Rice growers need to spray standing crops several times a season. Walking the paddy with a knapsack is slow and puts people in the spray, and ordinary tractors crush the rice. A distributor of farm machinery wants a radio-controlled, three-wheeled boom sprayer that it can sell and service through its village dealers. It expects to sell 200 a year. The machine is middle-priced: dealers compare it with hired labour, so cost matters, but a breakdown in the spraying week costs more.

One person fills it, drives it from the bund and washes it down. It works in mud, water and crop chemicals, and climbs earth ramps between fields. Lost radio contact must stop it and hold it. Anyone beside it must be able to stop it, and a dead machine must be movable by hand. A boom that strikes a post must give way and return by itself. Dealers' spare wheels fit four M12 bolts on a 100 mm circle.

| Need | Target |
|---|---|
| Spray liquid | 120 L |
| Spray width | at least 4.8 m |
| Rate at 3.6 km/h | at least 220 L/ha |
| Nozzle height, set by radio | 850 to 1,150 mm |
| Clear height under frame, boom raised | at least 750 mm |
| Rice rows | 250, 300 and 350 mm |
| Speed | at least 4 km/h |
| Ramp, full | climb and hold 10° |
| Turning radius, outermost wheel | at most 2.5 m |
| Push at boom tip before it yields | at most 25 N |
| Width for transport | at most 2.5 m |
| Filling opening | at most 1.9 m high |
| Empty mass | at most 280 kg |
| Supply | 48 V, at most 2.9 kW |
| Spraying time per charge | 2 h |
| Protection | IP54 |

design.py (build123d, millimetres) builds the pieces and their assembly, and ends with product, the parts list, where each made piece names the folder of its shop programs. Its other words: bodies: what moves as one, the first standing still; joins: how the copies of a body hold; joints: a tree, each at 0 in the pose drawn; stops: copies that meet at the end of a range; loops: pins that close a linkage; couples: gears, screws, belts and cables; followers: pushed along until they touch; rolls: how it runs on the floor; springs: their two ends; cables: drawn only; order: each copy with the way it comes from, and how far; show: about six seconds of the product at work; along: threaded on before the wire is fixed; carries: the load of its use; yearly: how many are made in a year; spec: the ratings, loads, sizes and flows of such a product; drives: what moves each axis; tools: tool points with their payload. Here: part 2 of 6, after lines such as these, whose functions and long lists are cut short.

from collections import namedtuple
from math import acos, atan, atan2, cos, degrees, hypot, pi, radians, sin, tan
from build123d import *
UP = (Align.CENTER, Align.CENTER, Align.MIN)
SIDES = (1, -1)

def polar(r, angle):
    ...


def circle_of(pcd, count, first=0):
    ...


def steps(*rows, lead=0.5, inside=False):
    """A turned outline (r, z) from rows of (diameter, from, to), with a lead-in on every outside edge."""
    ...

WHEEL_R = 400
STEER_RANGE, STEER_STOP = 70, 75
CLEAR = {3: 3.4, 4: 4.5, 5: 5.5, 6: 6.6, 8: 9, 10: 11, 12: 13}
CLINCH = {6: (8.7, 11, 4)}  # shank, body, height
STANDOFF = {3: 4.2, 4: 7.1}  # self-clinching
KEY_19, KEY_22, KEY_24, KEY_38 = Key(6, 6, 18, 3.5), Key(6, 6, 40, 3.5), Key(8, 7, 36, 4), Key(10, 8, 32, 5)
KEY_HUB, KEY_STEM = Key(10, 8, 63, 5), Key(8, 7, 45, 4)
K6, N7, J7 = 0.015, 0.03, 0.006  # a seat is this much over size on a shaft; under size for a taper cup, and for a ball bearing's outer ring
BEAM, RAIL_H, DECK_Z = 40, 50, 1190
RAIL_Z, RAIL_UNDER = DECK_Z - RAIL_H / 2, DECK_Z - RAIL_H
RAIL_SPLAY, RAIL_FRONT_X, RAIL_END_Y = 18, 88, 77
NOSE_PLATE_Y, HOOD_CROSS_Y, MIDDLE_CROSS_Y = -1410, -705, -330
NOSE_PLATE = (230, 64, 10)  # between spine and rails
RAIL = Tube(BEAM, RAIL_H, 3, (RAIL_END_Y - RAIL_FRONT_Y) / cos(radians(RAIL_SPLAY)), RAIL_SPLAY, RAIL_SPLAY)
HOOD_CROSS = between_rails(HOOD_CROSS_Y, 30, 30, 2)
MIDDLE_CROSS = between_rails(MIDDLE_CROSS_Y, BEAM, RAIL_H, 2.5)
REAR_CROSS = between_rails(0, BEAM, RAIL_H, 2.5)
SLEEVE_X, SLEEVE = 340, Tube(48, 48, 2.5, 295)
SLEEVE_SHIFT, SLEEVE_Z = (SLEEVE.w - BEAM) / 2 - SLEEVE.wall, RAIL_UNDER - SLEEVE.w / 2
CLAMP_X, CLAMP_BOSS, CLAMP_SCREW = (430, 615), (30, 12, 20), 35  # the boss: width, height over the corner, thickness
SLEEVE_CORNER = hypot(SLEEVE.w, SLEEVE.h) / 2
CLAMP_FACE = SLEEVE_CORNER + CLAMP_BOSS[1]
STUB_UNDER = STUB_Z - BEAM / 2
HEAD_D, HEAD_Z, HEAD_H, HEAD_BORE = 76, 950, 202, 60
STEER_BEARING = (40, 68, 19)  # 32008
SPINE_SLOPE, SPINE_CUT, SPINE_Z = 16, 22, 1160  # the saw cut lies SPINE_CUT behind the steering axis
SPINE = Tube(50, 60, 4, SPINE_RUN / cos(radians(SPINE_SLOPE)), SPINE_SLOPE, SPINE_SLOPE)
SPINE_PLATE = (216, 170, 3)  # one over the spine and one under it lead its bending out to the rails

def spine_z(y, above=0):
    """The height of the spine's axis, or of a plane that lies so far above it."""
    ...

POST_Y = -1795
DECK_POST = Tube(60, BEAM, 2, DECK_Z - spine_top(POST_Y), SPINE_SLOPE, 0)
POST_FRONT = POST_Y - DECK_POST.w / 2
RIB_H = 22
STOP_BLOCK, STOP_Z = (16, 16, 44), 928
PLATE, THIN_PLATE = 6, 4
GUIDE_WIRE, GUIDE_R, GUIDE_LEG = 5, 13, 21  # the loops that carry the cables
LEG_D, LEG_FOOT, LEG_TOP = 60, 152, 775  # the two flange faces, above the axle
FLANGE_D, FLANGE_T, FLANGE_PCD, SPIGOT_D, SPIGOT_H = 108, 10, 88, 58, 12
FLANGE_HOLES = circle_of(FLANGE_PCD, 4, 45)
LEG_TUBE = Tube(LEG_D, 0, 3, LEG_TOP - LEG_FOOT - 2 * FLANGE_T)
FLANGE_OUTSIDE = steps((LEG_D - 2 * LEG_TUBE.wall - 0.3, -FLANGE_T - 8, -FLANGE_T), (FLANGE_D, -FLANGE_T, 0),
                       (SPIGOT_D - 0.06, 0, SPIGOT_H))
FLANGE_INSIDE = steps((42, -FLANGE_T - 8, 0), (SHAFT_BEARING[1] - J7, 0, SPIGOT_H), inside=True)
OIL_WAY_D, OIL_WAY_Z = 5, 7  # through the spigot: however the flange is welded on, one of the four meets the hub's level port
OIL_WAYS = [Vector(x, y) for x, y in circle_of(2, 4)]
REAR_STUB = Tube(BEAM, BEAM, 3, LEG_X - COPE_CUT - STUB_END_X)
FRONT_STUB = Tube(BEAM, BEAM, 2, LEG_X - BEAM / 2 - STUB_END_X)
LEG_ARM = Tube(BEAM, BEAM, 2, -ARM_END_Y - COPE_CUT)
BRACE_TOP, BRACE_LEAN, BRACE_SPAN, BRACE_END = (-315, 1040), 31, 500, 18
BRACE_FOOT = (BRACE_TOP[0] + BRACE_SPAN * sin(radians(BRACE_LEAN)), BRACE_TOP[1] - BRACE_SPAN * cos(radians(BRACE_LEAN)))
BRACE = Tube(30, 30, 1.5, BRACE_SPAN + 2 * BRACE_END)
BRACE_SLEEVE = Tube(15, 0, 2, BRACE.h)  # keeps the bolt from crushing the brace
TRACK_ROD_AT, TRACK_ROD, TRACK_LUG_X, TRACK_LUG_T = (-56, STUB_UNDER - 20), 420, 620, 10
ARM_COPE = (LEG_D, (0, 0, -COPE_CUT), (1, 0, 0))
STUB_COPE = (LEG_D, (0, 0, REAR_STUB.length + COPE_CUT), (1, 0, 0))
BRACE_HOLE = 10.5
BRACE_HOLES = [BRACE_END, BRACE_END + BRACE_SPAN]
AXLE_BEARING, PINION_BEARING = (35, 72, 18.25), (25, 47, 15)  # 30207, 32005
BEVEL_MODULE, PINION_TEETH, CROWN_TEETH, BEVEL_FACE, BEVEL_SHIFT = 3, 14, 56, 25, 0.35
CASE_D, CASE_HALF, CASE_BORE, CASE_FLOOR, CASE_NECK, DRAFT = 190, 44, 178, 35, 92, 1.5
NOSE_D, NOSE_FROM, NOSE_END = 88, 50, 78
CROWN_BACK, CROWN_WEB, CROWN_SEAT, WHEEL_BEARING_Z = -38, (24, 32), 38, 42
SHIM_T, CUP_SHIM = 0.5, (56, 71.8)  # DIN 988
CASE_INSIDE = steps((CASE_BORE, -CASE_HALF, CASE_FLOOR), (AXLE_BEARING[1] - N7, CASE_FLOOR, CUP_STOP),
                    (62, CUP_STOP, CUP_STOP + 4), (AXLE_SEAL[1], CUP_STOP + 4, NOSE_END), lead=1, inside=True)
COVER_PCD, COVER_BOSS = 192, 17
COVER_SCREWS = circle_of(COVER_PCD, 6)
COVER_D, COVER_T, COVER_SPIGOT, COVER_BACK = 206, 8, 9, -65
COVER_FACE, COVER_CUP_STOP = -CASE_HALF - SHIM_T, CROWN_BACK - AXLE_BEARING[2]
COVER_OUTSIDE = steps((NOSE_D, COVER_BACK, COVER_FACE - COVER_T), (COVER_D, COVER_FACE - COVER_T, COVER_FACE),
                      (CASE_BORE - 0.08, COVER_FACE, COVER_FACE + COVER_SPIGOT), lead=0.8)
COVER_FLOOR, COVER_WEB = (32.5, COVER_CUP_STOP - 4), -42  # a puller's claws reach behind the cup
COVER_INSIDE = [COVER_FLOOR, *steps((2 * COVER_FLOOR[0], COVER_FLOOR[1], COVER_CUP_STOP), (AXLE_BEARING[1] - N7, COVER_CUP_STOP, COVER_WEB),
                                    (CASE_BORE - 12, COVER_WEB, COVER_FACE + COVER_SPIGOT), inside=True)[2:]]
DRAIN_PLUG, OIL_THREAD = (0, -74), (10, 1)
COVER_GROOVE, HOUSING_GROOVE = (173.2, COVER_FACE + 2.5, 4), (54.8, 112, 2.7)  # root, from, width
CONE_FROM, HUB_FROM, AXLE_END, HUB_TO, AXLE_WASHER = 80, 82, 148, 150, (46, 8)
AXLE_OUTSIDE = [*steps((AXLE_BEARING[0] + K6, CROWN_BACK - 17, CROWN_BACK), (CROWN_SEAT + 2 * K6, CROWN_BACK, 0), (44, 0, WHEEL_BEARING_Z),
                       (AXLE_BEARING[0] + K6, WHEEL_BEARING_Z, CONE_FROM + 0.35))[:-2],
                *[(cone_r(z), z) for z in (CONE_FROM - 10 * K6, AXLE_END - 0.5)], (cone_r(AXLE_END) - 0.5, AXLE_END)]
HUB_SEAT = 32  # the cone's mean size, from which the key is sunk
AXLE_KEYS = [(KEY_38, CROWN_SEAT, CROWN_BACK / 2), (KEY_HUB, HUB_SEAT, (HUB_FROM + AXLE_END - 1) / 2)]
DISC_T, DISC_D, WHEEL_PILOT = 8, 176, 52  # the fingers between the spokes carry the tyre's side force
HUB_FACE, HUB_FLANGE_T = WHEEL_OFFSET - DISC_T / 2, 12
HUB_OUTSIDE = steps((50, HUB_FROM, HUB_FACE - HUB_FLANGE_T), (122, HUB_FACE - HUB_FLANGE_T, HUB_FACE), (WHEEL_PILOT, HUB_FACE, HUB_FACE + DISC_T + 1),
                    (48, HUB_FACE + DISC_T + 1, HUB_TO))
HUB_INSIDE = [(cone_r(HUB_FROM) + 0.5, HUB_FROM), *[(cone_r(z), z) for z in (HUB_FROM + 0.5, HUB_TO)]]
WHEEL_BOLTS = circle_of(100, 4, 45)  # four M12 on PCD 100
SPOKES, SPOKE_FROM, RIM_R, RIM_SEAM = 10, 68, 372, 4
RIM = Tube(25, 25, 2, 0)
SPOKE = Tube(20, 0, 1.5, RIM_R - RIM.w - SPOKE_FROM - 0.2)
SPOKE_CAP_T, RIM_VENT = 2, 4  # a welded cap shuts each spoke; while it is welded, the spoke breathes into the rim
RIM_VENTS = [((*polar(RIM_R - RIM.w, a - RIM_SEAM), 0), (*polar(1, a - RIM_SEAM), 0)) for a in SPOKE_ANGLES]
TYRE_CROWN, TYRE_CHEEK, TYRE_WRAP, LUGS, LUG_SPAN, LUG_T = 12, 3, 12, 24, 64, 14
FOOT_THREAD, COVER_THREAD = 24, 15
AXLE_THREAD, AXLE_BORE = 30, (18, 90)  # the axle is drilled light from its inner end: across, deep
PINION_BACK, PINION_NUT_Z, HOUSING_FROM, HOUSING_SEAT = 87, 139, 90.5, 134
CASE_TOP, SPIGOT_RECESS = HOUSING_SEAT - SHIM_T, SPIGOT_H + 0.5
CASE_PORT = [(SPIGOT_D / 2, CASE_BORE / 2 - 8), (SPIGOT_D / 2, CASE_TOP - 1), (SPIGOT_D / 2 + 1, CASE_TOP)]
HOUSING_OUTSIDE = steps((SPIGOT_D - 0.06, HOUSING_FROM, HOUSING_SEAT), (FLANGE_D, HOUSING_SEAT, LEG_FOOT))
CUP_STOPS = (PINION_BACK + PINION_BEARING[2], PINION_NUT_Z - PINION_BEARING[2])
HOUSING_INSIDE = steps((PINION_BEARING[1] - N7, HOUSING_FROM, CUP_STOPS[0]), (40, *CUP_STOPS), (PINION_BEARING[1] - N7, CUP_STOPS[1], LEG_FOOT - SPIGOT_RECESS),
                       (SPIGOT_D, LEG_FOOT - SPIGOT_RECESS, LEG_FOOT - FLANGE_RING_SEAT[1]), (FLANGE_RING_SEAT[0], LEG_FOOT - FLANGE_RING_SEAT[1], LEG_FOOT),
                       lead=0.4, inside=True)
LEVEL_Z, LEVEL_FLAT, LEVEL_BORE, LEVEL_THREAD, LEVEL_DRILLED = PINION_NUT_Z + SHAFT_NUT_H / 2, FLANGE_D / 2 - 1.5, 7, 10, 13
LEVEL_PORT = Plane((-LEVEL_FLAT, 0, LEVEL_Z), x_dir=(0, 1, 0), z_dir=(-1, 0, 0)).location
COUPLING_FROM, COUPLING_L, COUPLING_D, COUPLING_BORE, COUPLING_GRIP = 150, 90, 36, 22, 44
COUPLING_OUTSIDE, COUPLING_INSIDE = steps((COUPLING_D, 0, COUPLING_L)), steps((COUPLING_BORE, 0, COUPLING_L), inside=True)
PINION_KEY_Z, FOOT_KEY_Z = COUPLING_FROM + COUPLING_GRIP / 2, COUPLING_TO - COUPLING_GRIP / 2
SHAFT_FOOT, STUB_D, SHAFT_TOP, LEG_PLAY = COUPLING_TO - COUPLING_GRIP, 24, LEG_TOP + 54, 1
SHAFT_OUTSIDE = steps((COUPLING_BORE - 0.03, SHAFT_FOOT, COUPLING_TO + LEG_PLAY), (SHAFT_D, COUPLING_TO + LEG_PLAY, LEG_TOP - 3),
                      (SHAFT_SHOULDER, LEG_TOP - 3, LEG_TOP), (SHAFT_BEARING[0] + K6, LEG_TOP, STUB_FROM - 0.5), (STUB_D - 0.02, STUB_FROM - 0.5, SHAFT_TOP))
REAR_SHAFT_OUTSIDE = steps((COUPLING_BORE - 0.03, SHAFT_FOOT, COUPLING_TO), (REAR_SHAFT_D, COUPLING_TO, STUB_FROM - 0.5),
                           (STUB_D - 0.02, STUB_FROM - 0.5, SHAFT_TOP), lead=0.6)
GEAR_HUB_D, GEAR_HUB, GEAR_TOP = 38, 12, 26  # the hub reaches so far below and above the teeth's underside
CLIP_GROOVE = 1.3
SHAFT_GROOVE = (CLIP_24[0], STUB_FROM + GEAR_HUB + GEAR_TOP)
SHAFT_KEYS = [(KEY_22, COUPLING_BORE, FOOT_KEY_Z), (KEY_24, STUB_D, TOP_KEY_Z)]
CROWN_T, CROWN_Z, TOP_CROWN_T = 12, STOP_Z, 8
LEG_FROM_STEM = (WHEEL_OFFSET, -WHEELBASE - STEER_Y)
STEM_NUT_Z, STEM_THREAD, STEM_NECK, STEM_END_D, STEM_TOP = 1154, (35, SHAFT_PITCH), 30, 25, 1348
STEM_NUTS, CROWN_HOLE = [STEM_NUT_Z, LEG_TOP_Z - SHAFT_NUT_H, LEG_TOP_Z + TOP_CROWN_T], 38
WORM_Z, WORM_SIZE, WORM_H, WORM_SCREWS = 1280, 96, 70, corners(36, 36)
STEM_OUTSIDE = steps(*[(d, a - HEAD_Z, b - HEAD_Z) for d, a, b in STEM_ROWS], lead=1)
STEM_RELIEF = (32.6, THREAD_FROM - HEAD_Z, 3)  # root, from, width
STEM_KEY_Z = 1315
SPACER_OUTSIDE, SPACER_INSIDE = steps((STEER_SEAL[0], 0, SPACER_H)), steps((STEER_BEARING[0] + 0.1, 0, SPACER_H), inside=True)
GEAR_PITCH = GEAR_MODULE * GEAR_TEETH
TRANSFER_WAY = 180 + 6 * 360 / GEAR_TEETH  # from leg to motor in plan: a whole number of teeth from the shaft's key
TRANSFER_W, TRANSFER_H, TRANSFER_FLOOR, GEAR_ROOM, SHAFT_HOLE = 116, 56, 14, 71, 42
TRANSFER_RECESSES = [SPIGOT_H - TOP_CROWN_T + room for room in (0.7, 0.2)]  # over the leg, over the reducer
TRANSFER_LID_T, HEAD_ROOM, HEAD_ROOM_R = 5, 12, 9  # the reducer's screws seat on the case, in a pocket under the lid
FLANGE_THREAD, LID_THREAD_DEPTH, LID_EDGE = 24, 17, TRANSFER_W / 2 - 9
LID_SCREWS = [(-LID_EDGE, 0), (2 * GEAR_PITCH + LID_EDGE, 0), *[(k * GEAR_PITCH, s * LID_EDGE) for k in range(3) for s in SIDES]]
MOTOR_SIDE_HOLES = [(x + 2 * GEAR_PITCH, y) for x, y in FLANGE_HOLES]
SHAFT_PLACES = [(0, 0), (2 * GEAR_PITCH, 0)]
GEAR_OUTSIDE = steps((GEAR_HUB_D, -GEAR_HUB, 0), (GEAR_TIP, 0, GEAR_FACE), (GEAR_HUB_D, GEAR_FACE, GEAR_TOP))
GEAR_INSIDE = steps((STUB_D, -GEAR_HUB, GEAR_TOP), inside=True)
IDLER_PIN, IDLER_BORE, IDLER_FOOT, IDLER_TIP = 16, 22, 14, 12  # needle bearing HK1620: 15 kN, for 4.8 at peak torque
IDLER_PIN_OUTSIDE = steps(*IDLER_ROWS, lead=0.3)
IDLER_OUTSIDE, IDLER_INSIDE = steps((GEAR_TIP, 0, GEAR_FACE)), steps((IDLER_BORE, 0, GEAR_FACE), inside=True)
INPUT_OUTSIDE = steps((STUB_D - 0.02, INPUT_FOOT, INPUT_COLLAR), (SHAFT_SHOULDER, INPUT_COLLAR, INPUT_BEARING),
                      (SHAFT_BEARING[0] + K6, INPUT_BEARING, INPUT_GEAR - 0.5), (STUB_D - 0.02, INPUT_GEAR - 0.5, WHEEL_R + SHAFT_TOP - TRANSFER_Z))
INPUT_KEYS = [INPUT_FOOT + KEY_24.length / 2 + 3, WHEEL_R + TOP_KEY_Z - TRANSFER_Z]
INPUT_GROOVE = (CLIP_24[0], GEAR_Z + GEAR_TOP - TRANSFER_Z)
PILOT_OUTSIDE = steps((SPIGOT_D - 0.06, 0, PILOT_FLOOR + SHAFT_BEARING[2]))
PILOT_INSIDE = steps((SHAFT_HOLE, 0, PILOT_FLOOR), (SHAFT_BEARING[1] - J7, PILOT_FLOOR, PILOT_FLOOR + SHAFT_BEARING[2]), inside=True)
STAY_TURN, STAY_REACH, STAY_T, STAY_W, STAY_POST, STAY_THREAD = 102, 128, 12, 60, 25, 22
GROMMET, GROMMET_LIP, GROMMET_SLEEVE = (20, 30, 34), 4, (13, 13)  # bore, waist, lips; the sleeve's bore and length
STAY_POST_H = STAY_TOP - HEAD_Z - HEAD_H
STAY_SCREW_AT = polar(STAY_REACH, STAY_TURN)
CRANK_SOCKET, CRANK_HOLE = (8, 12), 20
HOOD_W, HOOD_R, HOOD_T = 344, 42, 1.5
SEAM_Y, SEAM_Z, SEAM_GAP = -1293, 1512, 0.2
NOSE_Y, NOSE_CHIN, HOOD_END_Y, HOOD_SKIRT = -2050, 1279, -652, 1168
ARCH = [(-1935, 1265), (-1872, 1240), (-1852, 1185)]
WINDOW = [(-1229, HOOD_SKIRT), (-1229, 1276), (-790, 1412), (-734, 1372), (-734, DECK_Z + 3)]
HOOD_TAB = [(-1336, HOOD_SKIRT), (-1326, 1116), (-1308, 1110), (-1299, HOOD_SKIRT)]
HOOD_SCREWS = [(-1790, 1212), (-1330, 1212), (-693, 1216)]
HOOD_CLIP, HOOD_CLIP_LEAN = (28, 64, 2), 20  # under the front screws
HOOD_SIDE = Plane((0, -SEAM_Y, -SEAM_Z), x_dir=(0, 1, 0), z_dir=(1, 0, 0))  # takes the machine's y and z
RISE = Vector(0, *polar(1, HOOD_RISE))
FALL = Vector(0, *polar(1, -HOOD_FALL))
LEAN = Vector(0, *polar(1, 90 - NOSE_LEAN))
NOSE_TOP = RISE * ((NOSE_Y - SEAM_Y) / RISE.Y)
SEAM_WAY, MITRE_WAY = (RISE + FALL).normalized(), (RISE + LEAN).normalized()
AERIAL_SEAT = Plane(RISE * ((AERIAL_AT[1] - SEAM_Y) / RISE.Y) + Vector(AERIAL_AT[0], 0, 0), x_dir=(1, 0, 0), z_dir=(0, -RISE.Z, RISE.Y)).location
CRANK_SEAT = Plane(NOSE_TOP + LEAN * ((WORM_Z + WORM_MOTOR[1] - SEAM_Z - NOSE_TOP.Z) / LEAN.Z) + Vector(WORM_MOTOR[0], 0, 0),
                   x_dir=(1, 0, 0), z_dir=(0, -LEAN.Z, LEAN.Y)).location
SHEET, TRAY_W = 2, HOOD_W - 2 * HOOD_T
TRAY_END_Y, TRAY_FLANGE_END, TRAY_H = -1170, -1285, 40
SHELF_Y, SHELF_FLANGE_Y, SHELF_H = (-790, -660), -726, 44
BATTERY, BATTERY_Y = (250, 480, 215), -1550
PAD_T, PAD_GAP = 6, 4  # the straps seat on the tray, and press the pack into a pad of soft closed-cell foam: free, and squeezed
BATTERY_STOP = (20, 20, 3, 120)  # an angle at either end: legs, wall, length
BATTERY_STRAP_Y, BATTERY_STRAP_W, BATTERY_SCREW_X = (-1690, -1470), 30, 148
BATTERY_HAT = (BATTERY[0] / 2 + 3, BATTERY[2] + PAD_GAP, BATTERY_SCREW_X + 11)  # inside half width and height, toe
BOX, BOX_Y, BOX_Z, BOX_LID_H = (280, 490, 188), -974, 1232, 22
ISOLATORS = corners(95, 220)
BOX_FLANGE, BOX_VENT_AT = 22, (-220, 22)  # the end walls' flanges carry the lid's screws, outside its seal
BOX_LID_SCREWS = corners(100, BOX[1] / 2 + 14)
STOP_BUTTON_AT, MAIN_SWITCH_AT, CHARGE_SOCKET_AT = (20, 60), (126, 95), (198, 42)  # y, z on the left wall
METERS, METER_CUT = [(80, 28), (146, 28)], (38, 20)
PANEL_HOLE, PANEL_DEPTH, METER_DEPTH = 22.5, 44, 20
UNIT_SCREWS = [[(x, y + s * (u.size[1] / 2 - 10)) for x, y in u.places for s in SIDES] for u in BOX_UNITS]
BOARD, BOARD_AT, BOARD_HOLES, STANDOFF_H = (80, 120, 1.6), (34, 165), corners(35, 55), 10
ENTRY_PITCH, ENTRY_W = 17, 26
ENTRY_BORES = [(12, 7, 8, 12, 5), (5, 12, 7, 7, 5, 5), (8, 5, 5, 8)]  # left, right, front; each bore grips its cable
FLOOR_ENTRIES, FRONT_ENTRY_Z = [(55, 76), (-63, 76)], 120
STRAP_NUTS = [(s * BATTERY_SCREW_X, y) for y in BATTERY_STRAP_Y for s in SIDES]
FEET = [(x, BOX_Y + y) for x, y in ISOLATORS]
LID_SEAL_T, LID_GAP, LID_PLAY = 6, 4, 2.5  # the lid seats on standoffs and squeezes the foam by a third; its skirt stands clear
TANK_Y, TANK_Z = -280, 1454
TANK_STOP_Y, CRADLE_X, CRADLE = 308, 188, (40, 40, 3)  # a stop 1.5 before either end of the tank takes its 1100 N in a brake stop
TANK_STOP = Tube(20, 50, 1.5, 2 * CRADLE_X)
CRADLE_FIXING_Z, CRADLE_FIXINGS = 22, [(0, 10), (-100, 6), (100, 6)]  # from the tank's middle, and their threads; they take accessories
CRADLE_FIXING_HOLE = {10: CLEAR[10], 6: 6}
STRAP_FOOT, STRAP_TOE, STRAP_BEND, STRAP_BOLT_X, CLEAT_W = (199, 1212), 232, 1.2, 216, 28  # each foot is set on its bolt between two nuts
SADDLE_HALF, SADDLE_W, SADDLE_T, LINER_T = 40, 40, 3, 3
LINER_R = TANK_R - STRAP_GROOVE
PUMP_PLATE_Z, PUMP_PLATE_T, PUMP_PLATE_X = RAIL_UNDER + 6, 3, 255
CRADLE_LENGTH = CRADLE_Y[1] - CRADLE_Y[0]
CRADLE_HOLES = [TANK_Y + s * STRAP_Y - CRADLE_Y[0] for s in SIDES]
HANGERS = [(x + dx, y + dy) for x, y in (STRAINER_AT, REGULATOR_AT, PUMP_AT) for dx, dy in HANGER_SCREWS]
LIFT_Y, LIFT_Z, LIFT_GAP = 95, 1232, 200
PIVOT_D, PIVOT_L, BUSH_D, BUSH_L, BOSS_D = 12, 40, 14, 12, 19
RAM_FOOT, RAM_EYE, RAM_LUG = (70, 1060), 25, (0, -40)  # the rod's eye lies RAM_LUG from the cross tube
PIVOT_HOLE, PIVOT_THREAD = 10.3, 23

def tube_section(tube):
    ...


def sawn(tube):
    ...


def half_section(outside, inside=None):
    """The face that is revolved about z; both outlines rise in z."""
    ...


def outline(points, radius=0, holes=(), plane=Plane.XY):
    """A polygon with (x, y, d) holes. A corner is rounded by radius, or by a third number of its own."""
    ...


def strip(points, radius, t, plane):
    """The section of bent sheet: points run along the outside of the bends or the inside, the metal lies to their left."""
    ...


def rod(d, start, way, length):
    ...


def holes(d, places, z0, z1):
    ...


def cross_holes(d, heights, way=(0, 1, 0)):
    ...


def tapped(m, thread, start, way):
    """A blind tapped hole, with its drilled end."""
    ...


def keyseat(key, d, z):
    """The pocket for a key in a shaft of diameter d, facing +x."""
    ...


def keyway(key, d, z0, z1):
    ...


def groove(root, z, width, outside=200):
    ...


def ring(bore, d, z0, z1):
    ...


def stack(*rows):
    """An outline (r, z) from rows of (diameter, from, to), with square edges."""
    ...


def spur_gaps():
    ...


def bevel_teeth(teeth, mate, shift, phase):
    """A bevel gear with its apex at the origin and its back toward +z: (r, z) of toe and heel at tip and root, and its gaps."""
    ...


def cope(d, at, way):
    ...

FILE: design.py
def make_spine_plate():
    """From the middle of the edge that meets the nose plate."""
    w, length, t = SPINE_PLATE
    with BuildPart() as p:
        extrude(outline([(w / 2, 0), (-w / 2, 0), (-w / 2, -12, 6), (-16, -length, 14), (16, -length, 14), (w / 2, -12, 6)]), t, dir=(0, 0, 1))
    return p.part


def make_deck_post():
    return sawn(DECK_POST)


def make_deck_rib():
    """From the top of the post's rear face; it carries the battery tray as far as the spine's upper plate."""
    meets = lambda depth: (spine_z(POST_Y + DECK_POST.w / 2, SPINE.w / 2 + SPINE_PLATE[2]) - DECK_Z + depth) / -tan(radians(SPINE_SLOPE))
    with BuildPart() as p:
        extrude(outline([(0, 0), (0, -RIB_H), (meets(RIB_H), -RIB_H), (meets(5), -5), (meets(5), 0)]), PLATE)
    return p.part


def make_nose_plate():
    """From the middle of its upper edge."""
    w, h, t = NOSE_PLATE
    with BuildPart() as p:
        extrude(outline([(w / 2, 0), (-w / 2, 0), (-w / 2, -h, 5), (w / 2, -h, 5)]), t, dir=(0, 0, 1))
    return p.part


def make_rail():
    return sawn(RAIL)


def make_hood_cross_tube():
    return sawn(HOOD_CROSS)


def make_middle_cross_tube():
    return sawn(MIDDLE_CROSS)


def make_rear_cross_tube():
    return sawn(REAR_CROSS)


def make_track_sleeve():
    with BuildPart() as p:
        add(sawn(SLEEVE))
        add([rod(CLEAR[10], (0, 0, x - SLEEVE_X), (1, 1, 0), SLEEVE_CORNER) for x in CLAMP_X], mode=Mode.SUBTRACT)
    return p.part


def clamp_boss_plate():
    half = CLAMP_BOSS[0] / 2
    side = [(SLEEVE_CORNER - half + 2, half - 2), (SLEEVE_CORNER - half + 4, half), (CLAMP_FACE, half, 3)]
    with BuildPart() as p:
        extrude(outline([(SLEEVE_CORNER, 0), *side, *[(x, -y, *r) for x, y, *r in side[::-1]]]), CLAMP_BOSS[2], dir=(0, 0, 1))
    return p.part


def make_clamp_boss():
    """From the sleeve's axis; its notch sits on the sleeve's corner."""
    with BuildPart() as p:
        add(clamp_boss_plate())
        add(rod(10, (0, 0, CLAMP_BOSS[2] / 2), (1, 0, 0), CLAMP_FACE), mode=Mode.SUBTRACT)
    return p.part


def make_cable_guide():
    """From the underside of the tube that it is welded to; z points down."""
    with BuildPart() as p:
        with BuildLine(Plane.XZ) as path:
            Line((-GUIDE_R, 0), (-GUIDE_R, GUIDE_LEG))
            ThreePointArc((-GUIDE_R, GUIDE_LEG), (0, GUIDE_LEG + GUIDE_R), (GUIDE_R, GUIDE_LEG))
            Line((GUIDE_R, GUIDE_LEG), (GUIDE_R, 0))
        with BuildSketch():
            with Locations((-GUIDE_R, 0)):
                Circle(GUIDE_WIRE / 2)
        sweep(path=path.line)
    return p.part


def make_steering_stop():
    with BuildPart() as p:
        Box(*STOP_BLOCK, align=UP)
    return p.part


def make_bracket_stay():
    """From the steering axis; it lies flat round the head's top, and carries the post."""
    far, tip = STAY_REACH + STAY_POST / 2 + 5, STAY_POST / 2 + 5
    with BuildPart() as p:
        with BuildSketch():
            add(outline([(HEAD_D / 2 - 11, -STAY_W / 2), (HEAD_D, -STAY_W / 2, 40), (far, -tip, 4), (far, tip, 4), (HEAD_D, STAY_W / 2, 40), (HEAD_D / 2 - 11, STAY_W / 2)]))
            Circle(HEAD_D / 2 + 0.1, mode=Mode.SUBTRACT)
        extrude(amount=STAY_T)
    return p.part


def make_stay_post():
    with BuildPart() as p:
        Box(STAY_POST, STAY_POST, STAY_POST_H, align=UP)
        add(tapped(10, STAY_THREAD, (0, 0, STAY_POST_H), (0, 0, -1)), mode=Mode.SUBTRACT)
    return p.part


def make_lift_post():
    """From the upper pivot; its web meets the sleeve under the rail."""
    half, web, top = LIFT_Y - RAIL_END_Y, SLEEVE_SHIFT + SLEEVE.w / 2 - LIFT_Y, RAIL_UNDER - LIFT_Z
    with BuildPart() as p:
        extrude(outline([(half, 56, 8), (-half + 10, 56, 8), (-half, 14, 8), (-half, top), (web, top), (web, top - SLEEVE.w),
                         (-half, top - 84, 10), (-half, -LIFT_GAP - half, 12), (half, -LIFT_GAP - half, 12)],
                        holes=[(0, 0, PIVOT_HOLE), (0, -LIFT_GAP, PIVOT_HOLE)]), PLATE)
    return p.part


def make_actuator_lug():
    """From the actuator's pin; its notch takes the rear cross tube."""
    back, under = BEAM / 2 - RAM_FOOT[0], RAIL_UNDER - RAM_FOOT[1]
    with BuildPart() as p:
        extrude(outline([(22, -18, 16), (8, 24, 20), (back + 14, under + 42, 4), (back, under + 42), (back, under), (back - 34, under),
                         (back - 34, under - 14, 4), (-12, -18, 16)], holes=[(0, 0, PIVOT_D + 0.2)]), THIN_PLATE)
    return p.part


def make_track_lug():
    """From the track rod; it hangs on the sleeve's front face."""
    face, top = SLEEVE_SHIFT - SLEEVE.w / 2 - TRACK_ROD_AT[0], SLEEVE_Z + 17 - TRACK_ROD_AT[1]
    with BuildPart() as p:
        extrude(outline([(-18, -18, 12), (14, -18, 12), (face, top - 34), (face, top), (face - 16, top, 4), (-18, 14, 12)],
                        holes=[(0, 0, 12)]), TRACK_LUG_T)
    return p.part


def angle_section(w, h, t):
    return outline([(0, 0), (w, 0), (w, t), (t, t), (t, h), (0, h)])


def make_battery_stop():
    with BuildPart() as p:
        extrude(angle_section(*BATTERY_STOP[:3]), BATTERY_STOP[3], dir=(0, 0, 1))
    return p.part


def make_cradle_angle():
    with BuildPart() as p:
        extrude(angle_section(*CRADLE), CRADLE_LENGTH, dir=(0, 0, 1))
        add([rod(CLEAR[8], (STRAP_BOLT_X - CRADLE_X, 0, z), (0, 1, 0), CRADLE[2]) for z in CRADLE_HOLES], mode=Mode.SUBTRACT)
        add([rod(CRADLE_FIXING_HOLE[m], (0, CRADLE_FIXING_Z, CRADLE_LENGTH / 2 + y), (1, 0, 0), CRADLE[2]) for y, m in CRADLE_FIXINGS], mode=Mode.SUBTRACT)
    return p.part


def make_tank_stop():
    return sawn(TANK_STOP)


def make_saddle_web():
    """From the tank's axis."""
    r, deck = LINER_R + LINER_T + SADDLE_T, DECK_Z - TANK_Z
    horn = polar(r, SADDLE_HALF - 92)
    with BuildPart() as p:
        with BuildSketch():
            right = [(120, deck - 20, 30), (CRADLE_X, deck), (CRADLE_X, deck + CRADLE[1]), (horn[0] + 14, horn[1] - 6, 3), horn]
            add(outline(right + [(-x, *rest) for x, *rest in right[::-1]]))
            Circle(r, mode=Mode.SUBTRACT)
        extrude(amount=THIN_PLATE)
    return p.part


def saddle_arc(r, t):
    """Under the tank's axis, which is y."""
    with BuildPart() as p:
        with BuildSketch(Plane(origin=(0, 0, 0), x_dir=(1, 0, 0), z_dir=(0, 0, 1))):
            with Locations((r + t / 2, 0)):
                Rectangle(t, SADDLE_W)
        revolve(axis=Axis.Y, revolution_arc=2 * SADDLE_HALF)
    return p.part


def make_saddle_band():
    return saddle_arc(LINER_R + LINER_T, SADDLE_T)


def make_saddle_liner():
    return saddle_arc(LINER_R, LINER_T)


def make_pump_plate():
    y0, y1 = MIDDLE_CROSS_Y + BEAM / 2, -BEAM / 2
    with BuildPart() as p:
        with BuildSketch():
            add(outline([(-PUMP_PLATE_X, y0), (200, y0), (200, -195, 12), (165, -150, 20), (165, y1), (75, y1), (75, -150, 20), (112, -200, 20),
                         (112, y0 + 22, 12), (-145, y0 + 22, 12), (-145, y1), (-175, y1), (-175, -150, 20), (-PUMP_PLATE_X, -205, 12)],
                        holes=[(x, y, CLEAR[6]) for x, y in HANGERS]))
        extrude(amount=PUMP_PLATE_T)
    return p.part


def channel(width, height):
    return [(-width / 2, height), (-width / 2, 0), (width / 2, 0), (width / 2, height)]


def trimmed_flanges(y0, y1):
    """What is cut from both flanges of the tray and the shelf, between y0 and y1."""
    return [Solid.make_box(30, y1 - y0, 100, Plane((x, y0, 0))) for x in (TRAY_W / 2 - 20, -TRAY_W / 2 - 10)]


def flange_holes(places):
    return [rod(CLINCH[6][0], (-TRAY_W, y, z - DECK_Z), (1, 0, 0), 2 * TRAY_W) for y, z in places]


def make_battery_tray():
    with BuildPart() as p:
        extrude(strip(channel(TRAY_W, TRAY_H), SHEET, SHEET, Plane.XZ.offset(-TRAY_END_Y)), TRAY_END_Y - POST_FRONT, dir=(0, -1, 0))
        add(trimmed_flanges(TRAY_FLANGE_END, TRAY_END_Y), mode=Mode.SUBTRACT)
        add(flange_holes(HOOD_SCREWS[:2]), mode=Mode.SUBTRACT)
        add(holes(CLINCH[6][0], STRAP_NUTS + FEET[2:], 0, SHEET), mode=Mode.SUBTRACT)
        with BuildSketch():  # drains
            with Locations([(s * 66, y) for s in SIDES for y in (-1685, -1510)]):
                RectangleRounded(76, 150, 15)
            with Locations((0, -1235)):
                RectangleRounded(130, 80, 15)
        extrude(amount=SHEET, mode=Mode.SUBTRACT)
    return p.part


def make_box_shelf():
    with BuildPart() as p:
        extrude(strip(channel(TRAY_W, SHELF_H), SHEET, SHEET, Plane.XZ.offset(-SHELF_Y[1])), SHELF_Y[1] - SHELF_Y[0], dir=(0, -1, 0))
        add(trimmed_flanges(SHELF_Y[0], SHELF_FLANGE_Y), mode=Mode.SUBTRACT)
        add(flange_holes(HOOD_SCREWS[2:]), mode=Mode.SUBTRACT)
        add(holes(CLINCH[6][0], FEET[:2], 0, SHEET), mode=Mode.SUBTRACT)
    return p.part


# ================================================================ legs
def make_leg_tube():
    return sawn(LEG_TUBE)


def make_leg_flange():
    with BuildPart() as p:
        revolve(half_section(FLANGE_OUTSIDE, FLANGE_INSIDE), Axis.Z)
        add(holes(CLEAR[10], FLANGE_HOLES, -FLANGE_T, 0), mode=Mode.SUBTRACT)
        add([rod(OIL_WAY_D, (0, 0, OIL_WAY_Z), way, SPIGOT_D) for way in OIL_WAYS], mode=Mode.SUBTRACT)
    return p.part


def make_leg_arm():
    with BuildPart() as p:
        add(sawn(LEG_ARM))
        add(cope(*ARM_COPE), mode=Mode.SUBTRACT)
    return p.part


def make_rear_stub():
    with BuildPart() as p:
        add(sawn(REAR_STUB))
        add(cope(*STUB_COPE), mode=Mode.SUBTRACT)
    return p.part


def make_front_stub():
    return sawn(FRONT_STUB)


def make_leg_gusset():
    with BuildPart() as p:
        extrude(outline([(10, 0), (108, 0), (108, -10, 3), (12, -116, 3), (0, -116), (0, -10)], holes=[(32, -44, 38)]), THIN_PLATE, dir=(0, 0, 1))
    return p.part


def make_corner_gusset():
    with BuildPart() as p:
        extrude(outline([(8, 0), (92, 0), (92, -8, 3), (10, -66, 3), (0, -66), (0, -8)]), THIN_PLATE, dir=(0, 0, 1))
    return p.part


def make_track_gusset():
    """From the track rod, in the corner of arm and leg."""
    leg, arm = -LEG_D / 2 - TRACK_ROD_AT[0], STUB_UNDER - TRACK_ROD_AT[1]
    with BuildPart() as p:
        extrude(outline([(leg - 6, arm), (-34, arm), (-20, -14, 14), (leg - 8, -44, 4), (leg, -44), (leg, arm - 6)], holes=[(0, 0, CLEAR[12])]), PLATE)
    return p.part


def make_brace_top_lug():
    """From the brace's upper bolt."""
    arm = STUB_UNDER - BRACE_TOP[1]
    with BuildPart() as p:
        extrude(outline([(-36, arm), (-36, -18, 8), (18, -18, 14), (52, arm)], holes=[(0, 0, BRACE_HOLE)]), PLATE)
    return p.part


def make_brace_foot_lug():
    """From the brace's lower bolt."""
    leg = -LEG_D / 2 - BRACE_FOOT[0]
    with BuildPart() as p:
        extrude(outline([(leg, 32), (-18, 16, 12), (-18, -16, 12), (leg, -40)], holes=[(0, 0, BRACE_HOLE)]), PLATE)
    return p.part


def make_brace():
    with BuildPart() as p:
        add(sawn(BRACE))
        add(cross_holes(BRACE_SLEEVE.w + 0.2, BRACE_HOLES), mode=Mode.SUBTRACT)
    return p.part


def make_brace_sleeve():
    return sawn(BRACE_SLEEVE)


# ================================================================ hub and wheel
def hub_casting(stock=0):
    """The case's outside as it leaves the sand, with stock on the faces that are machined; it parts through the leg's axis."""
    lean = tan(radians(DRAFT))
    with BuildPart() as p:
        for z in (-CASE_HALF - stock, 0, CASE_HALF):
            grow = (CASE_HALF - abs(z)) * lean
            with BuildSketch(Plane.XY.offset(z)) as level:
                Circle(CASE_D / 2 + grow)
                with Locations(COVER_SCREWS):
                    Circle(COVER_BOSS / 2 + grow)
                Rectangle(CASE_NECK + 2 * grow, CASE_TOP + stock + grow + 0.1, align=(Align.CENTER, Align.MIN))
                fillet(level.vertices().filter_by(lambda v: v.Y < COVER_PCD / 2 and hypot(v.X, v.Y) < CASE_TOP and abs(v.Y) > 1), 6 - grow)
        loft(ruled=True)
        root = NOSE_D / 2 + 4
        revolve(outline([(0, 0), (root + 6, 0), (root + 6, CASE_HALF), (root, CASE_HALF, 3), (root - (NOSE_END + stock - CASE_HALF) * lean, NOSE_END + stock),
                         (0, NOSE_END + stock)], plane=Plane.XZ), Axis.Z)
    return p.part


def make_hub_case():
    with BuildPart() as p:
        add(hub_casting())
        split(bisect_by=Plane((0, CASE_TOP, 0), z_dir=(0, -1, 0)))
        revolve(half_section(CASE_INSIDE), Axis.Z, mode=Mode.SUBTRACT)
        revolve(ring(NOSE_D, CASE_D, NOSE_FROM, NOSE_END), Axis.Z, mode=Mode.SUBTRACT)
        add(Rot(-90, 0, 0) * Solid.revolve(half_section(CASE_PORT).face(), 360, Axis.Z), mode=Mode.SUBTRACT)
        add([tapped(10, FOOT_THREAD, (x, CASE_TOP, z), (0, -1, 0)) for x, z in FLANGE_HOLES], mode=Mode.SUBTRACT)
        add([tapped(6, COVER_THREAD, (x, y, -CASE_HALF), (0, 0, 1)) for x, y in COVER_SCREWS], mode=Mode.SUBTRACT)
    return p.part


def make_hub_cover():
    with BuildPart() as p:
        revolve(half_section(COVER_OUTSIDE), Axis.Z)
        revolve(half_section(COVER_INSIDE), Axis.Z, mode=Mode.SUBTRACT)
        add(groove(*COVER_GROOVE), mode=Mode.SUBTRACT)
        add(holes(CLEAR[6], COVER_SCREWS, COVER_FACE - COVER_T, COVER_FACE), mode=Mode.SUBTRACT)
        add(holes(OIL_THREAD[0], [DRAIN_PLUG], COVER_FACE - COVER_T, COVER_WEB), mode=Mode.SUBTRACT)
    return p.part


def make_cover_shim():
    with BuildPart() as p:
        with BuildSketch():
            Circle(COVER_D / 2 - 1)
            Circle(CASE_BORE / 2 + 0.3, mode=Mode.SUBTRACT)
            with Locations(COVER_SCREWS):
                Circle(CLEAR[6] / 2, mode=Mode.SUBTRACT)
        extrude(amount=SHIM_T)
    return p.part


def make_pinion_shim():
    with BuildPart() as p:
        with BuildSketch():
            Circle(FLANGE_D / 2 - 1)
            Circle(SPIGOT_D / 2 + 0.5, mode=Mode.SUBTRACT)
            with Locations(FLANGE_HOLES):
                Circle(CLEAR[10] / 2, mode=Mode.SUBTRACT)
        extrude(amount=SHIM_T)
    return p.part


def make_pinion_housing():
    m, pitch = OIL_THREAD
    point = (m - pitch - LEVEL_BORE) / 2 * tan(radians(31))
    port = stack((LEVEL_BORE, SPIGOT_D / 2 - 1 - LEVEL_FLAT, -LEVEL_DRILLED - point), (m - pitch, -LEVEL_DRILLED, -LEVEL_THREAD), (m, -LEVEL_THREAD, 0))
    with BuildPart() as p:
        revolve(half_section(HOUSING_OUTSIDE, HOUSING_INSIDE), Axis.Z)
        add([groove(*HOUSING_GROOVE), *holes(CLEAR[10], FLANGE_HOLES, HOUSING_SEAT, LEG_FOOT)], mode=Mode.SUBTRACT)
        split(bisect_by=Plane.YZ.offset(-LEVEL_FLAT))
        add(LEVEL_PORT * Solid.revolve(half_section(port).face(), 360, Axis.Z), mode=Mode.SUBTRACT)
    return p.part


def make_coupling():
    with BuildPart() as p:
        revolve(half_section(COUPLING_OUTSIDE, COUPLING_INSIDE), Axis.Z)
        add(keyway(KEY_22, COUPLING_BORE, 0, COUPLING_L), mode=Mode.SUBTRACT)
    return p.part


def make_axle():
    r, deep, foot = AXLE_BORE[0] / 2, AXLE_BORE[1], AXLE_OUTSIDE[0][1]
    with BuildPart() as p:
        revolve(half_section(AXLE_OUTSIDE), Axis.Z)
        add([keyseat(*seat) for seat in AXLE_KEYS], mode=Mode.SUBTRACT)
        add(tapped(12, AXLE_THREAD, (0, 0, AXLE_END), (0, 0, -1)), mode=Mode.SUBTRACT)
        revolve(half_section([(r, foot), (r, foot + deep - r * tan(radians(20))), (0.01, foot + deep)]), Axis.Z, mode=Mode.SUBTRACT)
    return p.part


def make_wheel_hub():
    with BuildPart() as p:
        revolve(half_section(HUB_OUTSIDE, HUB_INSIDE), Axis.Z)
        add(keyway(KEY_HUB, HUB_SEAT, HUB_FROM, HUB_TO), mode=Mode.SUBTRACT)
        add(holes(12, WHEEL_BOLTS, HUB_FROM, HUB_FACE), mode=Mode.SUBTRACT)
    return p.part


def make_axle_washer():
    with BuildPart() as p:
        revolve(ring(CLEAR[12], AXLE_WASHER[0], 0, AXLE_WASHER[1]), Axis.Z)
    return p.part


def make_wheel_disc():
    with BuildPart() as p:
        with BuildSketch():
            Circle(DISC_D / 2)
            Circle(WHEEL_PILOT / 2 + 0.15, mode=Mode.SUBTRACT)
            with Locations(WHEEL_BOLTS):
                Circle(CLEAR[12] / 2, mode=Mode.SUBTRACT)
            with PolarLocations(SPOKE_FROM - SPOKE_CAP_T, SPOKES):
                Rectangle(DISC_D, SPOKE.w + 0.2, align=(Align.MIN, Align.CENTER), mode=Mode.SUBTRACT)
        extrude(amount=DISC_T)
    return p.part


def make_spoke():
    return sawn(SPOKE)


def make_spoke_cap():
    with BuildPart() as p:
        Cylinder(SPOKE.w / 2 - 0.5, SPOKE_CAP_T, align=UP)
    return p.part


def make_rim(solid=False):
    with BuildPart() as p:
        section = tube_section(RIM).face()
        revolve(Plane.XZ * Pos(RIM_R - RIM.w / 2, 0) * (Face(section.outer_wire()) if solid else section), Axis.Z)
        if not solid:
            add([rod(RIM_VENT, Vector(mouth) - Vector(way), way, RIM.wall + 2) for mouth, way in RIM_VENTS], mode=Mode.SUBTRACT)
    return p.part


def make_tyre():
    """A narrow solid tread that parts the rice, with paddles on both sides that grip the mud. It is vulcanised round three sides of the rim."""
    base, crown, hem = RIM.h / 2 + TYRE_CHEEK, TYRE_CROWN / 2, RIM_R - TYRE_WRAP
    with BuildPart() as p:
        side = [(hem, base - 2), (hem + 2, base), (RIM_R + 3, base, 3), (WHEEL_R, crown, 3)]
        revolve(outline([(r, -z, *radius) for r, z, *radius in side] + side[::-1], plane=Plane.XZ), Axis.Z)
        add(make_rim(solid=True), mode=Mode.SUBTRACT)
        paddle = outline([(RIM_R + 2, -LUG_SPAN / 2 + 8), (WHEEL_R - 3, -LUG_SPAN / 2), (WHEEL_R - 3, LUG_SPAN / 2), (RIM_R + 2, LUG_SPAN / 2 - 8)],
                         plane=Plane.XZ.offset(-LUG_T / 2))
        with PolarLocations(0, LUGS):
            add(Solid.extrude(paddle.face(), (0, -LUG_T, 0)))
    return p.part

def make_drive_shaft():
    with BuildPart() as p:
        revolve(half_section(SHAFT_OUTSIDE), Axis.Z)
        add(groove(*SHAFT_GROOVE, CLIP_GROOVE), mode=Mode.SUBTRACT)
        add([keyseat(*seat) for seat in SHAFT_KEYS], mode=Mode.SUBTRACT)
    return p.part


def make_rear_shaft():
    with BuildPart() as p:
        revolve(half_section(REAR_SHAFT_OUTSIDE), Axis.Z)
        add([keyseat(*seat) for seat in SHAFT_KEYS], mode=Mode.SUBTRACT)
    return p.part


def make_crown_wheel():
    """A stock pair with its pinion; the supplier bores and keys it. Its back is toward +z."""
    (toe_root, toe_tip, heel_tip, heel_root), gaps = bevel_teeth(CROWN_TEETH, PINION_TEETH, -BEVEL_SHIFT, 0)
    bore, back = CROWN_SEAT / 2, -CROWN_BACK
    with BuildPart() as p:
        revolve(outline([(bore, 0), (28, 0), (28, CROWN_WEB[0]), (toe_root[0] - 1, CROWN_WEB[0]), toe_root, toe_tip, heel_tip, heel_root,
                         (heel_root[0] - 8, CROWN_WEB[1]), (28, CROWN_WEB[1]), (26, back), (bore, back)], plane=Plane.XZ), Axis.Z)
        add([*gaps, keyway(KEY_38, CROWN_SEAT, 0, back)], mode=Mode.SUBTRACT)
    return p.part


def make_pinion():
    """In one with its shank: two bearing seats, the nut's thread and a keyed end."""
    (toe_root, toe_tip, heel_tip, heel_root), gaps = bevel_teeth(PINION_TEETH, CROWN_TEETH, BEVEL_SHIFT, 0.5)
    seat = PINION_BEARING[0]
    stem = steps((seat + K6, PINION_BACK, CUP_STOPS[0] + 1), (seat - 0.01, CUP_STOPS[0] + 1, COUPLING_FROM),
                 (COUPLING_BORE + 2 * K6, COUPLING_FROM, COUPLING_FROM + COUPLING_GRIP))
    with BuildPart() as p:
        revolve(half_section([toe_root, toe_tip, heel_tip, heel_root, (heel_root[0], PINION_BACK), (stem[1][0], PINION_BACK), *stem[2:]]), Axis.Z)
        add([*gaps, keyseat(KEY_22, COUPLING_BORE, PINION_KEY_Z)], mode=Mode.SUBTRACT)
    return p.part


# ================================================================ fork, transfer case and steering
def make_stem():
    with BuildPart() as p:
        revolve(half_section(STEM_OUTSIDE), Axis.Z)
        add([groove(*STEM_RELIEF), keyseat(KEY_STEM, STEM_END_D, STEM_KEY_Z - HEAD_Z)], mode=Mode.SUBTRACT)
    return p.part


def make_stem_spacer():
    with BuildPart() as p:
        revolve(half_section(SPACER_OUTSIDE, SPACER_INSIDE), Axis.Z)
    return p.part


def make_lower_crown():
    """From the stem. Its two shoulders meet the stop block on the head at either lock."""
    half, far = STOP_BLOCK[0] / 2, HEAD_D / 2 + STOP_BLOCK[1] + 2
    root, tip = (Vector(half, r).rotate(Axis.Z, -STEER_STOP) for r in (0, far + 20))
    shoulder = [(root.X, root.Y), (tip.X, tip.Y), (tip.X, far + 20)]
    with BuildPart() as p:
        with BuildSketch():
            Circle(far)
            SlotArc(Edge.make_line((0, 0), LEG_FROM_STEM), LEG_D + 24)
            add(outline(shoulder + [(-x, y) for x, y in shoulder[::-1]]), mode=Mode.SUBTRACT)
            Circle(HEAD_D / 2 - 3)
            Circle(STEER_BEARING[0] / 2 + 0.15, mode=Mode.SUBTRACT)
            with Locations(LEG_FROM_STEM):
                Circle(LEG_D / 2 + 0.2, mode=Mode.SUBTRACT)
        extrude(amount=CROWN_T)
    return p.part


def make_upper_crown():
    """From the leg; it is clamped between the leg's flange and the transfer case, and on the stem between two nuts."""
    stem = (-LEG_FROM_STEM[0], -LEG_FROM_STEM[1])
    way, span = degrees(atan2(stem[1], stem[0])), hypot(*stem)
    big, small = TRANSFER_W / 2, 30
    spread = degrees(acos((big - small) / span))
    with BuildPart() as p:
        with BuildSketch():
            Circle(big)
            with Locations(stem):
                Circle(small)
            ends = [(polar(big, way + s * spread), tuple(a + b for a, b in zip(stem, polar(small, way + s * spread)))) for s in SIDES]
            add(outline([ends[0][0], ends[1][0], ends[1][1], ends[0][1]]))
            Circle(SPIGOT_D / 2 + 0.1, mode=Mode.SUBTRACT)
            with Locations(stem):
                Circle(CROWN_HOLE / 2, mode=Mode.SUBTRACT)
            with Locations(circle_of(FLANGE_PCD, 4, TRANSFER_WAY + 45)):
                Circle(CLEAR[10] / 2, mode=Mode.SUBTRACT)
        extrude(amount=TOP_CROWN_T)
    return p.part


def transfer_plan():
    with BuildSketch() as plan:
        with Locations((GEAR_PITCH, 0)):
            SlotCenterToCenter(2 * GEAR_PITCH, TRANSFER_W)
    return plan.sketch


def gear_room():
    with BuildSketch() as room:
        with Locations([(k * GEAR_PITCH, 0) for k in range(3)]):
            Circle(GEAR_ROOM / 2)
        fillet(room.vertices().filter_by(lambda v: abs(v.Y) > 1), 3)
    return room.sketch


def head_room():
    with BuildSketch() as room:
        with Locations(SHAFT_PLACES[1]):
            RectangleRounded(*[2 * (v + HEAD_ROOM_R) for v in FLANGE_HOLES[0]], HEAD_ROOM_R)
    return room.sketch


def make_transfer_case():
    """From the leg's axis; x runs to the motor."""
    with BuildPart() as p:
        extrude(transfer_plan(), TRANSFER_H)
        extrude(Pos(0, 0, TRANSFER_FLOOR) * gear_room(), TRANSFER_H, mode=Mode.SUBTRACT)
        extrude(Pos(0, 0, TRANSFER_H - HEAD_ROOM) * head_room(), HEAD_ROOM, mode=Mode.SUBTRACT)
        for place, depth in zip(SHAFT_PLACES, TRANSFER_RECESSES):
            add(holes(SPIGOT_D, [place], 0, depth), mode=Mode.SUBTRACT)
        add(holes(SHAFT_HOLE, SHAFT_PLACES, 0, TRANSFER_FLOOR), mode=Mode.SUBTRACT)
        add(holes(IDLER_FOOT, [(GEAR_PITCH, 0)], 0, TRANSFER_FLOOR), mode=Mode.SUBTRACT)
        add(holes(CLEAR[10], MOTOR_SIDE_HOLES, 0, TRANSFER_H), mode=Mode.SUBTRACT)
        add([tapped(10, FLANGE_THREAD, (x, y, 0), (0, 0, 1)) for x, y in FLANGE_HOLES], mode=Mode.SUBTRACT)
        add([tapped(6, LID_THREAD_DEPTH, (x, y, TRANSFER_H), (0, 0, -1)) for x, y in LID_SCREWS], mode=Mode.SUBTRACT)
    return p.part


def make_transfer_lid():
    with BuildPart() as p:
        extrude(transfer_plan(), TRANSFER_LID_T)
        add(holes(CLEAR[6], LID_SCREWS, 0, TRANSFER_LID_T), mode=Mode.SUBTRACT)
        add(holes(IDLER_TIP, [(GEAR_PITCH, 0)], 0, TRANSFER_LID_T), mode=Mode.SUBTRACT)
    return p.part


def make_transfer_gear():
    with BuildPart() as p:
        revolve(half_section(GEAR_OUTSIDE, GEAR_INSIDE), Axis.Z)
        add([*spur_gaps(), keyway(KEY_24, STUB_D, -GEAR_HUB, GEAR_TOP)], mode=Mode.SUBTRACT)
    return p.part


def make_idler_gear():
    with BuildPart() as p:
        revolve(half_section(IDLER_OUTSIDE, IDLER_INSIDE), Axis.Z)
        add(spur_gaps(), mode=Mode.SUBTRACT)
    return p.part


def make_idler_pin():
    with BuildPart() as p:
        revolve(half_section(IDLER_PIN_OUTSIDE), Axis.Z)
    return p.part


def make_input_shaft():
    with BuildPart() as p:
        revolve(half_section(INPUT_OUTSIDE), Axis.Z)
        add([groove(*INPUT_GROOVE, CLIP_GROOVE), *(keyseat(KEY_24, STUB_D, z) for z in INPUT_KEYS)], mode=Mode.SUBTRACT)
    return p.part


def make_pilot_ring():
    with BuildPart() as p:
        revolve(half_section(PILOT_OUTSIDE, PILOT_INSIDE), Axis.Z)
    return p.part


def make_steering_bracket():
    """The torque arm, from the steering axis."""
    with BuildPart() as p:
        with BuildSketch():
            RectangleRounded(WORM_SIZE, WORM_SIZE, 12)
            SlotArc(Edge.make_line((0, 0), STAY_SCREW_AT), GROMMET[1] + 20)
            fillet(vertices().filter_by(lambda v: abs(v.Y - WORM_SIZE / 2) < 1e-3 and abs(v.X) < WORM_SIZE / 2 - 13), 10)
            Circle(STEM_NECK / 2 + 2, mode=Mode.SUBTRACT)
            with Locations(WORM_SCREWS):
                Circle(CLEAR[8] / 2, mode=Mode.SUBTRACT)
            with Locations(STAY_SCREW_AT):
                Circle(GROMMET[1] / 2, mode=Mode.SUBTRACT)
        extrude(amount=PLATE)
    return p.part


# ================================================================ hood
def hood_skin(origin, way, depth, length):
    """The inner face of a channel with round corners; it runs from origin along way, and depth is the length of its sides."""
    half, r = HOOD_W / 2 - HOOD_T, HOOD_R - HOOD_T
    with BuildLine(Plane(origin, x_dir=(-1, 0, 0), z_dir=way)) as section:
        for s in SIDES:
            ThreePointArc((s * (half - r), -HOOD_T), (s * (half - r + r * cos(pi / 4)), -HOOD_R + r * sin(pi / 4)), (s * half, -HOOD_R))
            if depth:
                Line((s * half, -HOOD_R), (s * half, -depth))
        Line((r - half, -HOOD_T), (half - r, -HOOD_T))
    return Shell([Face.extrude(edge, way * length) for edge in section.edges()])


def sheet_on(faces, inner):
    """Sheet of the hood's thickness on these faces, away from the point inner."""
    return [Solid.thicken(f, HOOD_T if f.normal_at().dot(f.position_at(0.5, 0.5) - inner) > 0 else -HOOD_T) for f in faces]


def trimmed(skin, *planes):
    faces = skin.faces()
    for plane in planes:
        faces = [kept for f in faces if (part := f.split(plane)) for kept in (part if isinstance(part, list) else part.faces())]
    return faces


def chin_line():
    """The lower edge of the nose, square to its lean, where it meets the side."""
    top = NOSE_TOP + Vector(0, SEAM_Y, SEAM_Z)
    front = top + LEAN * ((NOSE_CHIN - top.Z) / LEAN.Z)
    return front, front + Vector(0, LEAN.Z, -LEAN.Y) * HOOD_R


def make_hood_nose():
    chin = chin_line()[0] - Vector(0, SEAM_Y, SEAM_Z)
    faces = trimmed(hood_skin(chin, LEAN, 0, 300), Plane(NOSE_TOP - MITRE_WAY * SEAM_GAP, z_dir=-MITRE_WAY))
    with BuildPart() as p:
        add(sheet_on(faces, NOSE_TOP + Vector(0, 200, -150)))
        add(CRANK_SEAT * rod(CRANK_HOLE, (0, 0, -5), (0, 0, 1), 10), mode=Mode.SUBTRACT)
    return p.part


def make_hood_front():
    behind = Vector(0, LEAN.Z, -LEAN.Y)
    skin = hood_skin(NOSE_TOP - RISE * 100, RISE, 430, 900)
    seam = Plane(-SEAM_WAY * SEAM_GAP / 2, z_dir=-SEAM_WAY)
    crown = trimmed(Shell([f for f in skin.faces() if f.center().Z > -120]), Plane(NOSE_TOP, z_dir=MITRE_WAY), seam)
    sides = [f for s in skin.faces() if s.center().Z <= -120 for f in trimmed(s, Plane(NOSE_TOP + behind * (HOOD_R + SEAM_GAP), z_dir=behind), seam)]
    chin = chin_line()[1]
    with BuildPart() as p:
        add(sheet_on(crown + sides, Vector(0, -380, -200)))
        with BuildSketch(HOOD_SIDE):  # the arch over the steered leg, the skirt and its tab
            with BuildLine():
                Line((chin.Y - 100, chin.Z), (chin.Y + 40, chin.Z))
                Line((chin.Y + 40, chin.Z), ARCH[0])
                ThreePointArc(*ARCH)
                Polyline(ARCH[2], (ARCH[2][0], HOOD_SKIRT), *HOOD_TAB, (SEAM_Y + 30, HOOD_SKIRT), (SEAM_Y + 30, 900), (chin.Y - 100, 900), (chin.Y - 100, chin.Z))
            make_face()
            with Locations(HOOD_SCREWS[:2]):
                Circle(CLEAR[6] / 2 + 0.2)
        extrude(amount=HOOD_W, both=True, mode=Mode.SUBTRACT)
        add(AERIAL_SEAT * rod(12.2, (0, 0, -5), (0, 0, 1), 10), mode=Mode.SUBTRACT)
    return p.part


def make_hood_rear():
    faces = trimmed(hood_skin(-FALL * 40, FALL, 400, 740), Plane(SEAM_WAY * SEAM_GAP / 2, z_dir=SEAM_WAY),
                    Plane((0, HOOD_END_Y - SEAM_Y, 0), z_dir=(0, -1, 0)))
    window = [WINDOW[0], (*WINDOW[1], 8), (*WINDOW[2], 30), (*WINDOW[3], 30), WINDOW[4]]
    with BuildPart() as p:
        add(sheet_on(faces, Vector(0, 320, -200)))
        extrude(outline([(SEAM_Y - 30, 900), (HOOD_END_Y + 30, 900), (HOOD_END_Y + 30, WINDOW[4][1]), *window[::-1], (SEAM_Y - 30, HOOD_SKIRT)],
                        plane=HOOD_SIDE), HOOD_W, both=True, mode=Mode.SUBTRACT)
        add(HOOD_SIDE.location * rod(CLEAR[6] + 0.4, (*HOOD_SCREWS[2], -HOOD_W), (0, 0, 1), 2 * HOOD_W), mode=Mode.SUBTRACT)
    return p.part


def make_hood_clip():
    """From its screw; it keeps the hood's edge from drumming."""
    w, length, t = HOOD_CLIP
    with BuildPart() as p:
        extrude(outline([(w / 2, 12), (-w / 2, 12), (-w / 2, 12 - length), (w / 2, 12 - length)], 4, [(0, 0, CLEAR[6])]), t, dir=(0, 0, 1))
    return p.part


# ================================================================ battery and control box
def make_battery_pad():
    with BuildPart() as p:
        with BuildSketch():
            RectangleRounded(BATTERY[0], BATTERY[1], 10)
            RectangleRounded(BATTERY[0] - 60, BATTERY[1] - 70, 10, mode=Mode.SUBTRACT)
        extrude(amount=PAD_T)
    return p.part


def make_battery_strap():
    half, top, toe = BATTERY_HAT
    with BuildPart() as p:
        extrude(strip([(-toe, 0), (-half, 0), (-half, top), (half, top), (half, 0), (toe, 0)], SHEET, SHEET, Plane.XZ), BATTERY_STRAP_W / 2, both=True)
        add(holes(CLEAR[6], [(s * BATTERY_SCREW_X, 0) for s in SIDES], 0, SHEET), mode=Mode.SUBTRACT)
    return p.part


def pan(x, y, height, t):
    """A sheet with four sides folded up; its corners stay open."""
    relief = 2 * t + 1
    with BuildPart() as p:
        extrude(strip(channel(x, height), t, t, Plane.XZ), y / 2 - relief, both=True)
        extrude(strip(channel(y, height), t, t, Plane.YZ), x / 2 - relief, both=True)
        with BuildSketch(Plane.XY.offset(relief)):
            with Locations([(s * (x - t) / 2, 0) for s in SIDES]):
                Rectangle(t, y - 2 * t - 0.2)
            with Locations([(0, s * (y - t) / 2) for s in SIDES]):
                Rectangle(x - 2 * t - 0.2, t)
        extrude(amount=height - relief)
    return p.part


def entry_holes(bores):
    return [(k - (len(bores) - 1) / 2) * ENTRY_PITCH for k in range(len(bores))]


def entry_cut(bores, grow=0):
    """Length and width of the slot for a cable entry."""
    return len(bores) * ENTRY_PITCH + 8 + grow, ENTRY_W + grow


def make_control_box():
    """Floor and side walls. The end walls are welded into it all round, tight against spray."""
    x, y, h = BOX
    left = Plane((x / 2, 0, 0), x_dir=(0, 1, 0), z_dir=(1, 0, 0))
    with BuildPart() as p:
        extrude(strip(channel(x, h), SHEET, SHEET, Plane.XZ), y / 2 + BOX_FLANGE, both=True)
        add(holes(CLEAR[6], ISOLATORS, 0, SHEET) + holes(CLEAR[5], sum(UNIT_SCREWS, []), 0, SHEET), mode=Mode.SUBTRACT)
        add(holes(STANDOFF[3], [(BOARD_AT[0] + u, BOARD_AT[1] + v) for u, v in BOARD_HOLES], 0, SHEET), mode=Mode.SUBTRACT)
        add(rod(PANEL_HOLE, (-x, *STOP_BUTTON_AT), (1, 0, 0), 2 * x), mode=Mode.SUBTRACT)
        with BuildSketch(left):
            with Locations(MAIN_SWITCH_AT, CHARGE_SOCKET_AT):
                Circle(PANEL_HOLE / 2)
            with Locations(BOX_VENT_AT):
                Circle(6.1)
            with Locations(METERS):
                Rectangle(*METER_CUT)
        extrude(amount=-SHEET, mode=Mode.SUBTRACT)
        with BuildSketch(Plane.XY):
            for place, bores in zip(FLOOR_ENTRIES, ENTRY_BORES):
                with Locations(place):
                    SlotOverall(*entry_cut(bores))
        extrude(amount=SHEET, mode=Mode.SUBTRACT)
    return p.part


def make_box_back():
    """From its outer face, at the box's underside; its flange points to +y."""
    half, h = BOX[0] / 2 - SHEET - 0.1, BOX[2]
    with BuildPart() as p:
        extrude(strip([(0, SHEET + 0.1), (0, h - SHEET), (BOX_FLANGE, h - SHEET)], SHEET, SHEET, Plane.YZ), half, both=True)
        fillet(p.edges().filter_by(Axis.Y).group_by(Axis.Z)[0], SHEET)
        add(holes(STANDOFF[4], [(x, y - BOX[1] / 2) for x, y in BOX_LID_SCREWS[:2]], h - SHEET, h), mode=Mode.SUBTRACT)
    return p.part


def make_box_front():
    with BuildPart() as p:
        add(make_box_back())
        with BuildSketch(Plane.XZ):
            with Locations((0, FRONT_ENTRY_Z)):
                SlotOverall(*entry_cut(ENTRY_BORES[2]))
        extrude(amount=SHEET, mode=Mode.SUBTRACT)
    return p.part


def make_box_lid():
    """Drawn open side up. Its skirt sheds water outside the seal."""
    x, y = (size + 2 * (SHEET + LID_PLAY) for size in (BOX[0], BOX[1] + 2 * BOX_FLANGE))
    with BuildPart() as p:
        add(pan(x, y, BOX_LID_H, SHEET))
        add(holes(CLEAR[4], BOX_LID_SCREWS, 0, SHEET), mode=Mode.SUBTRACT)
    return p.part


def make_box_seal():
    with BuildPart() as p:
        with BuildSketch():
            Rectangle(BOX[0] + 1, BOX[1] + 18)
            RectangleRounded(BOX[0] - 20, BOX[1] - 8, 6, mode=Mode.SUBTRACT)
        extrude(amount=LID_SEAL_T)
    return p.part


def make_controller_board():
    with BuildPart() as p:
        Box(*BOARD, align=UP)
        add(holes(3.2, BOARD_HOLES, 0, BOARD[2]), mode=Mode.SUBTRACT)
    return p.part
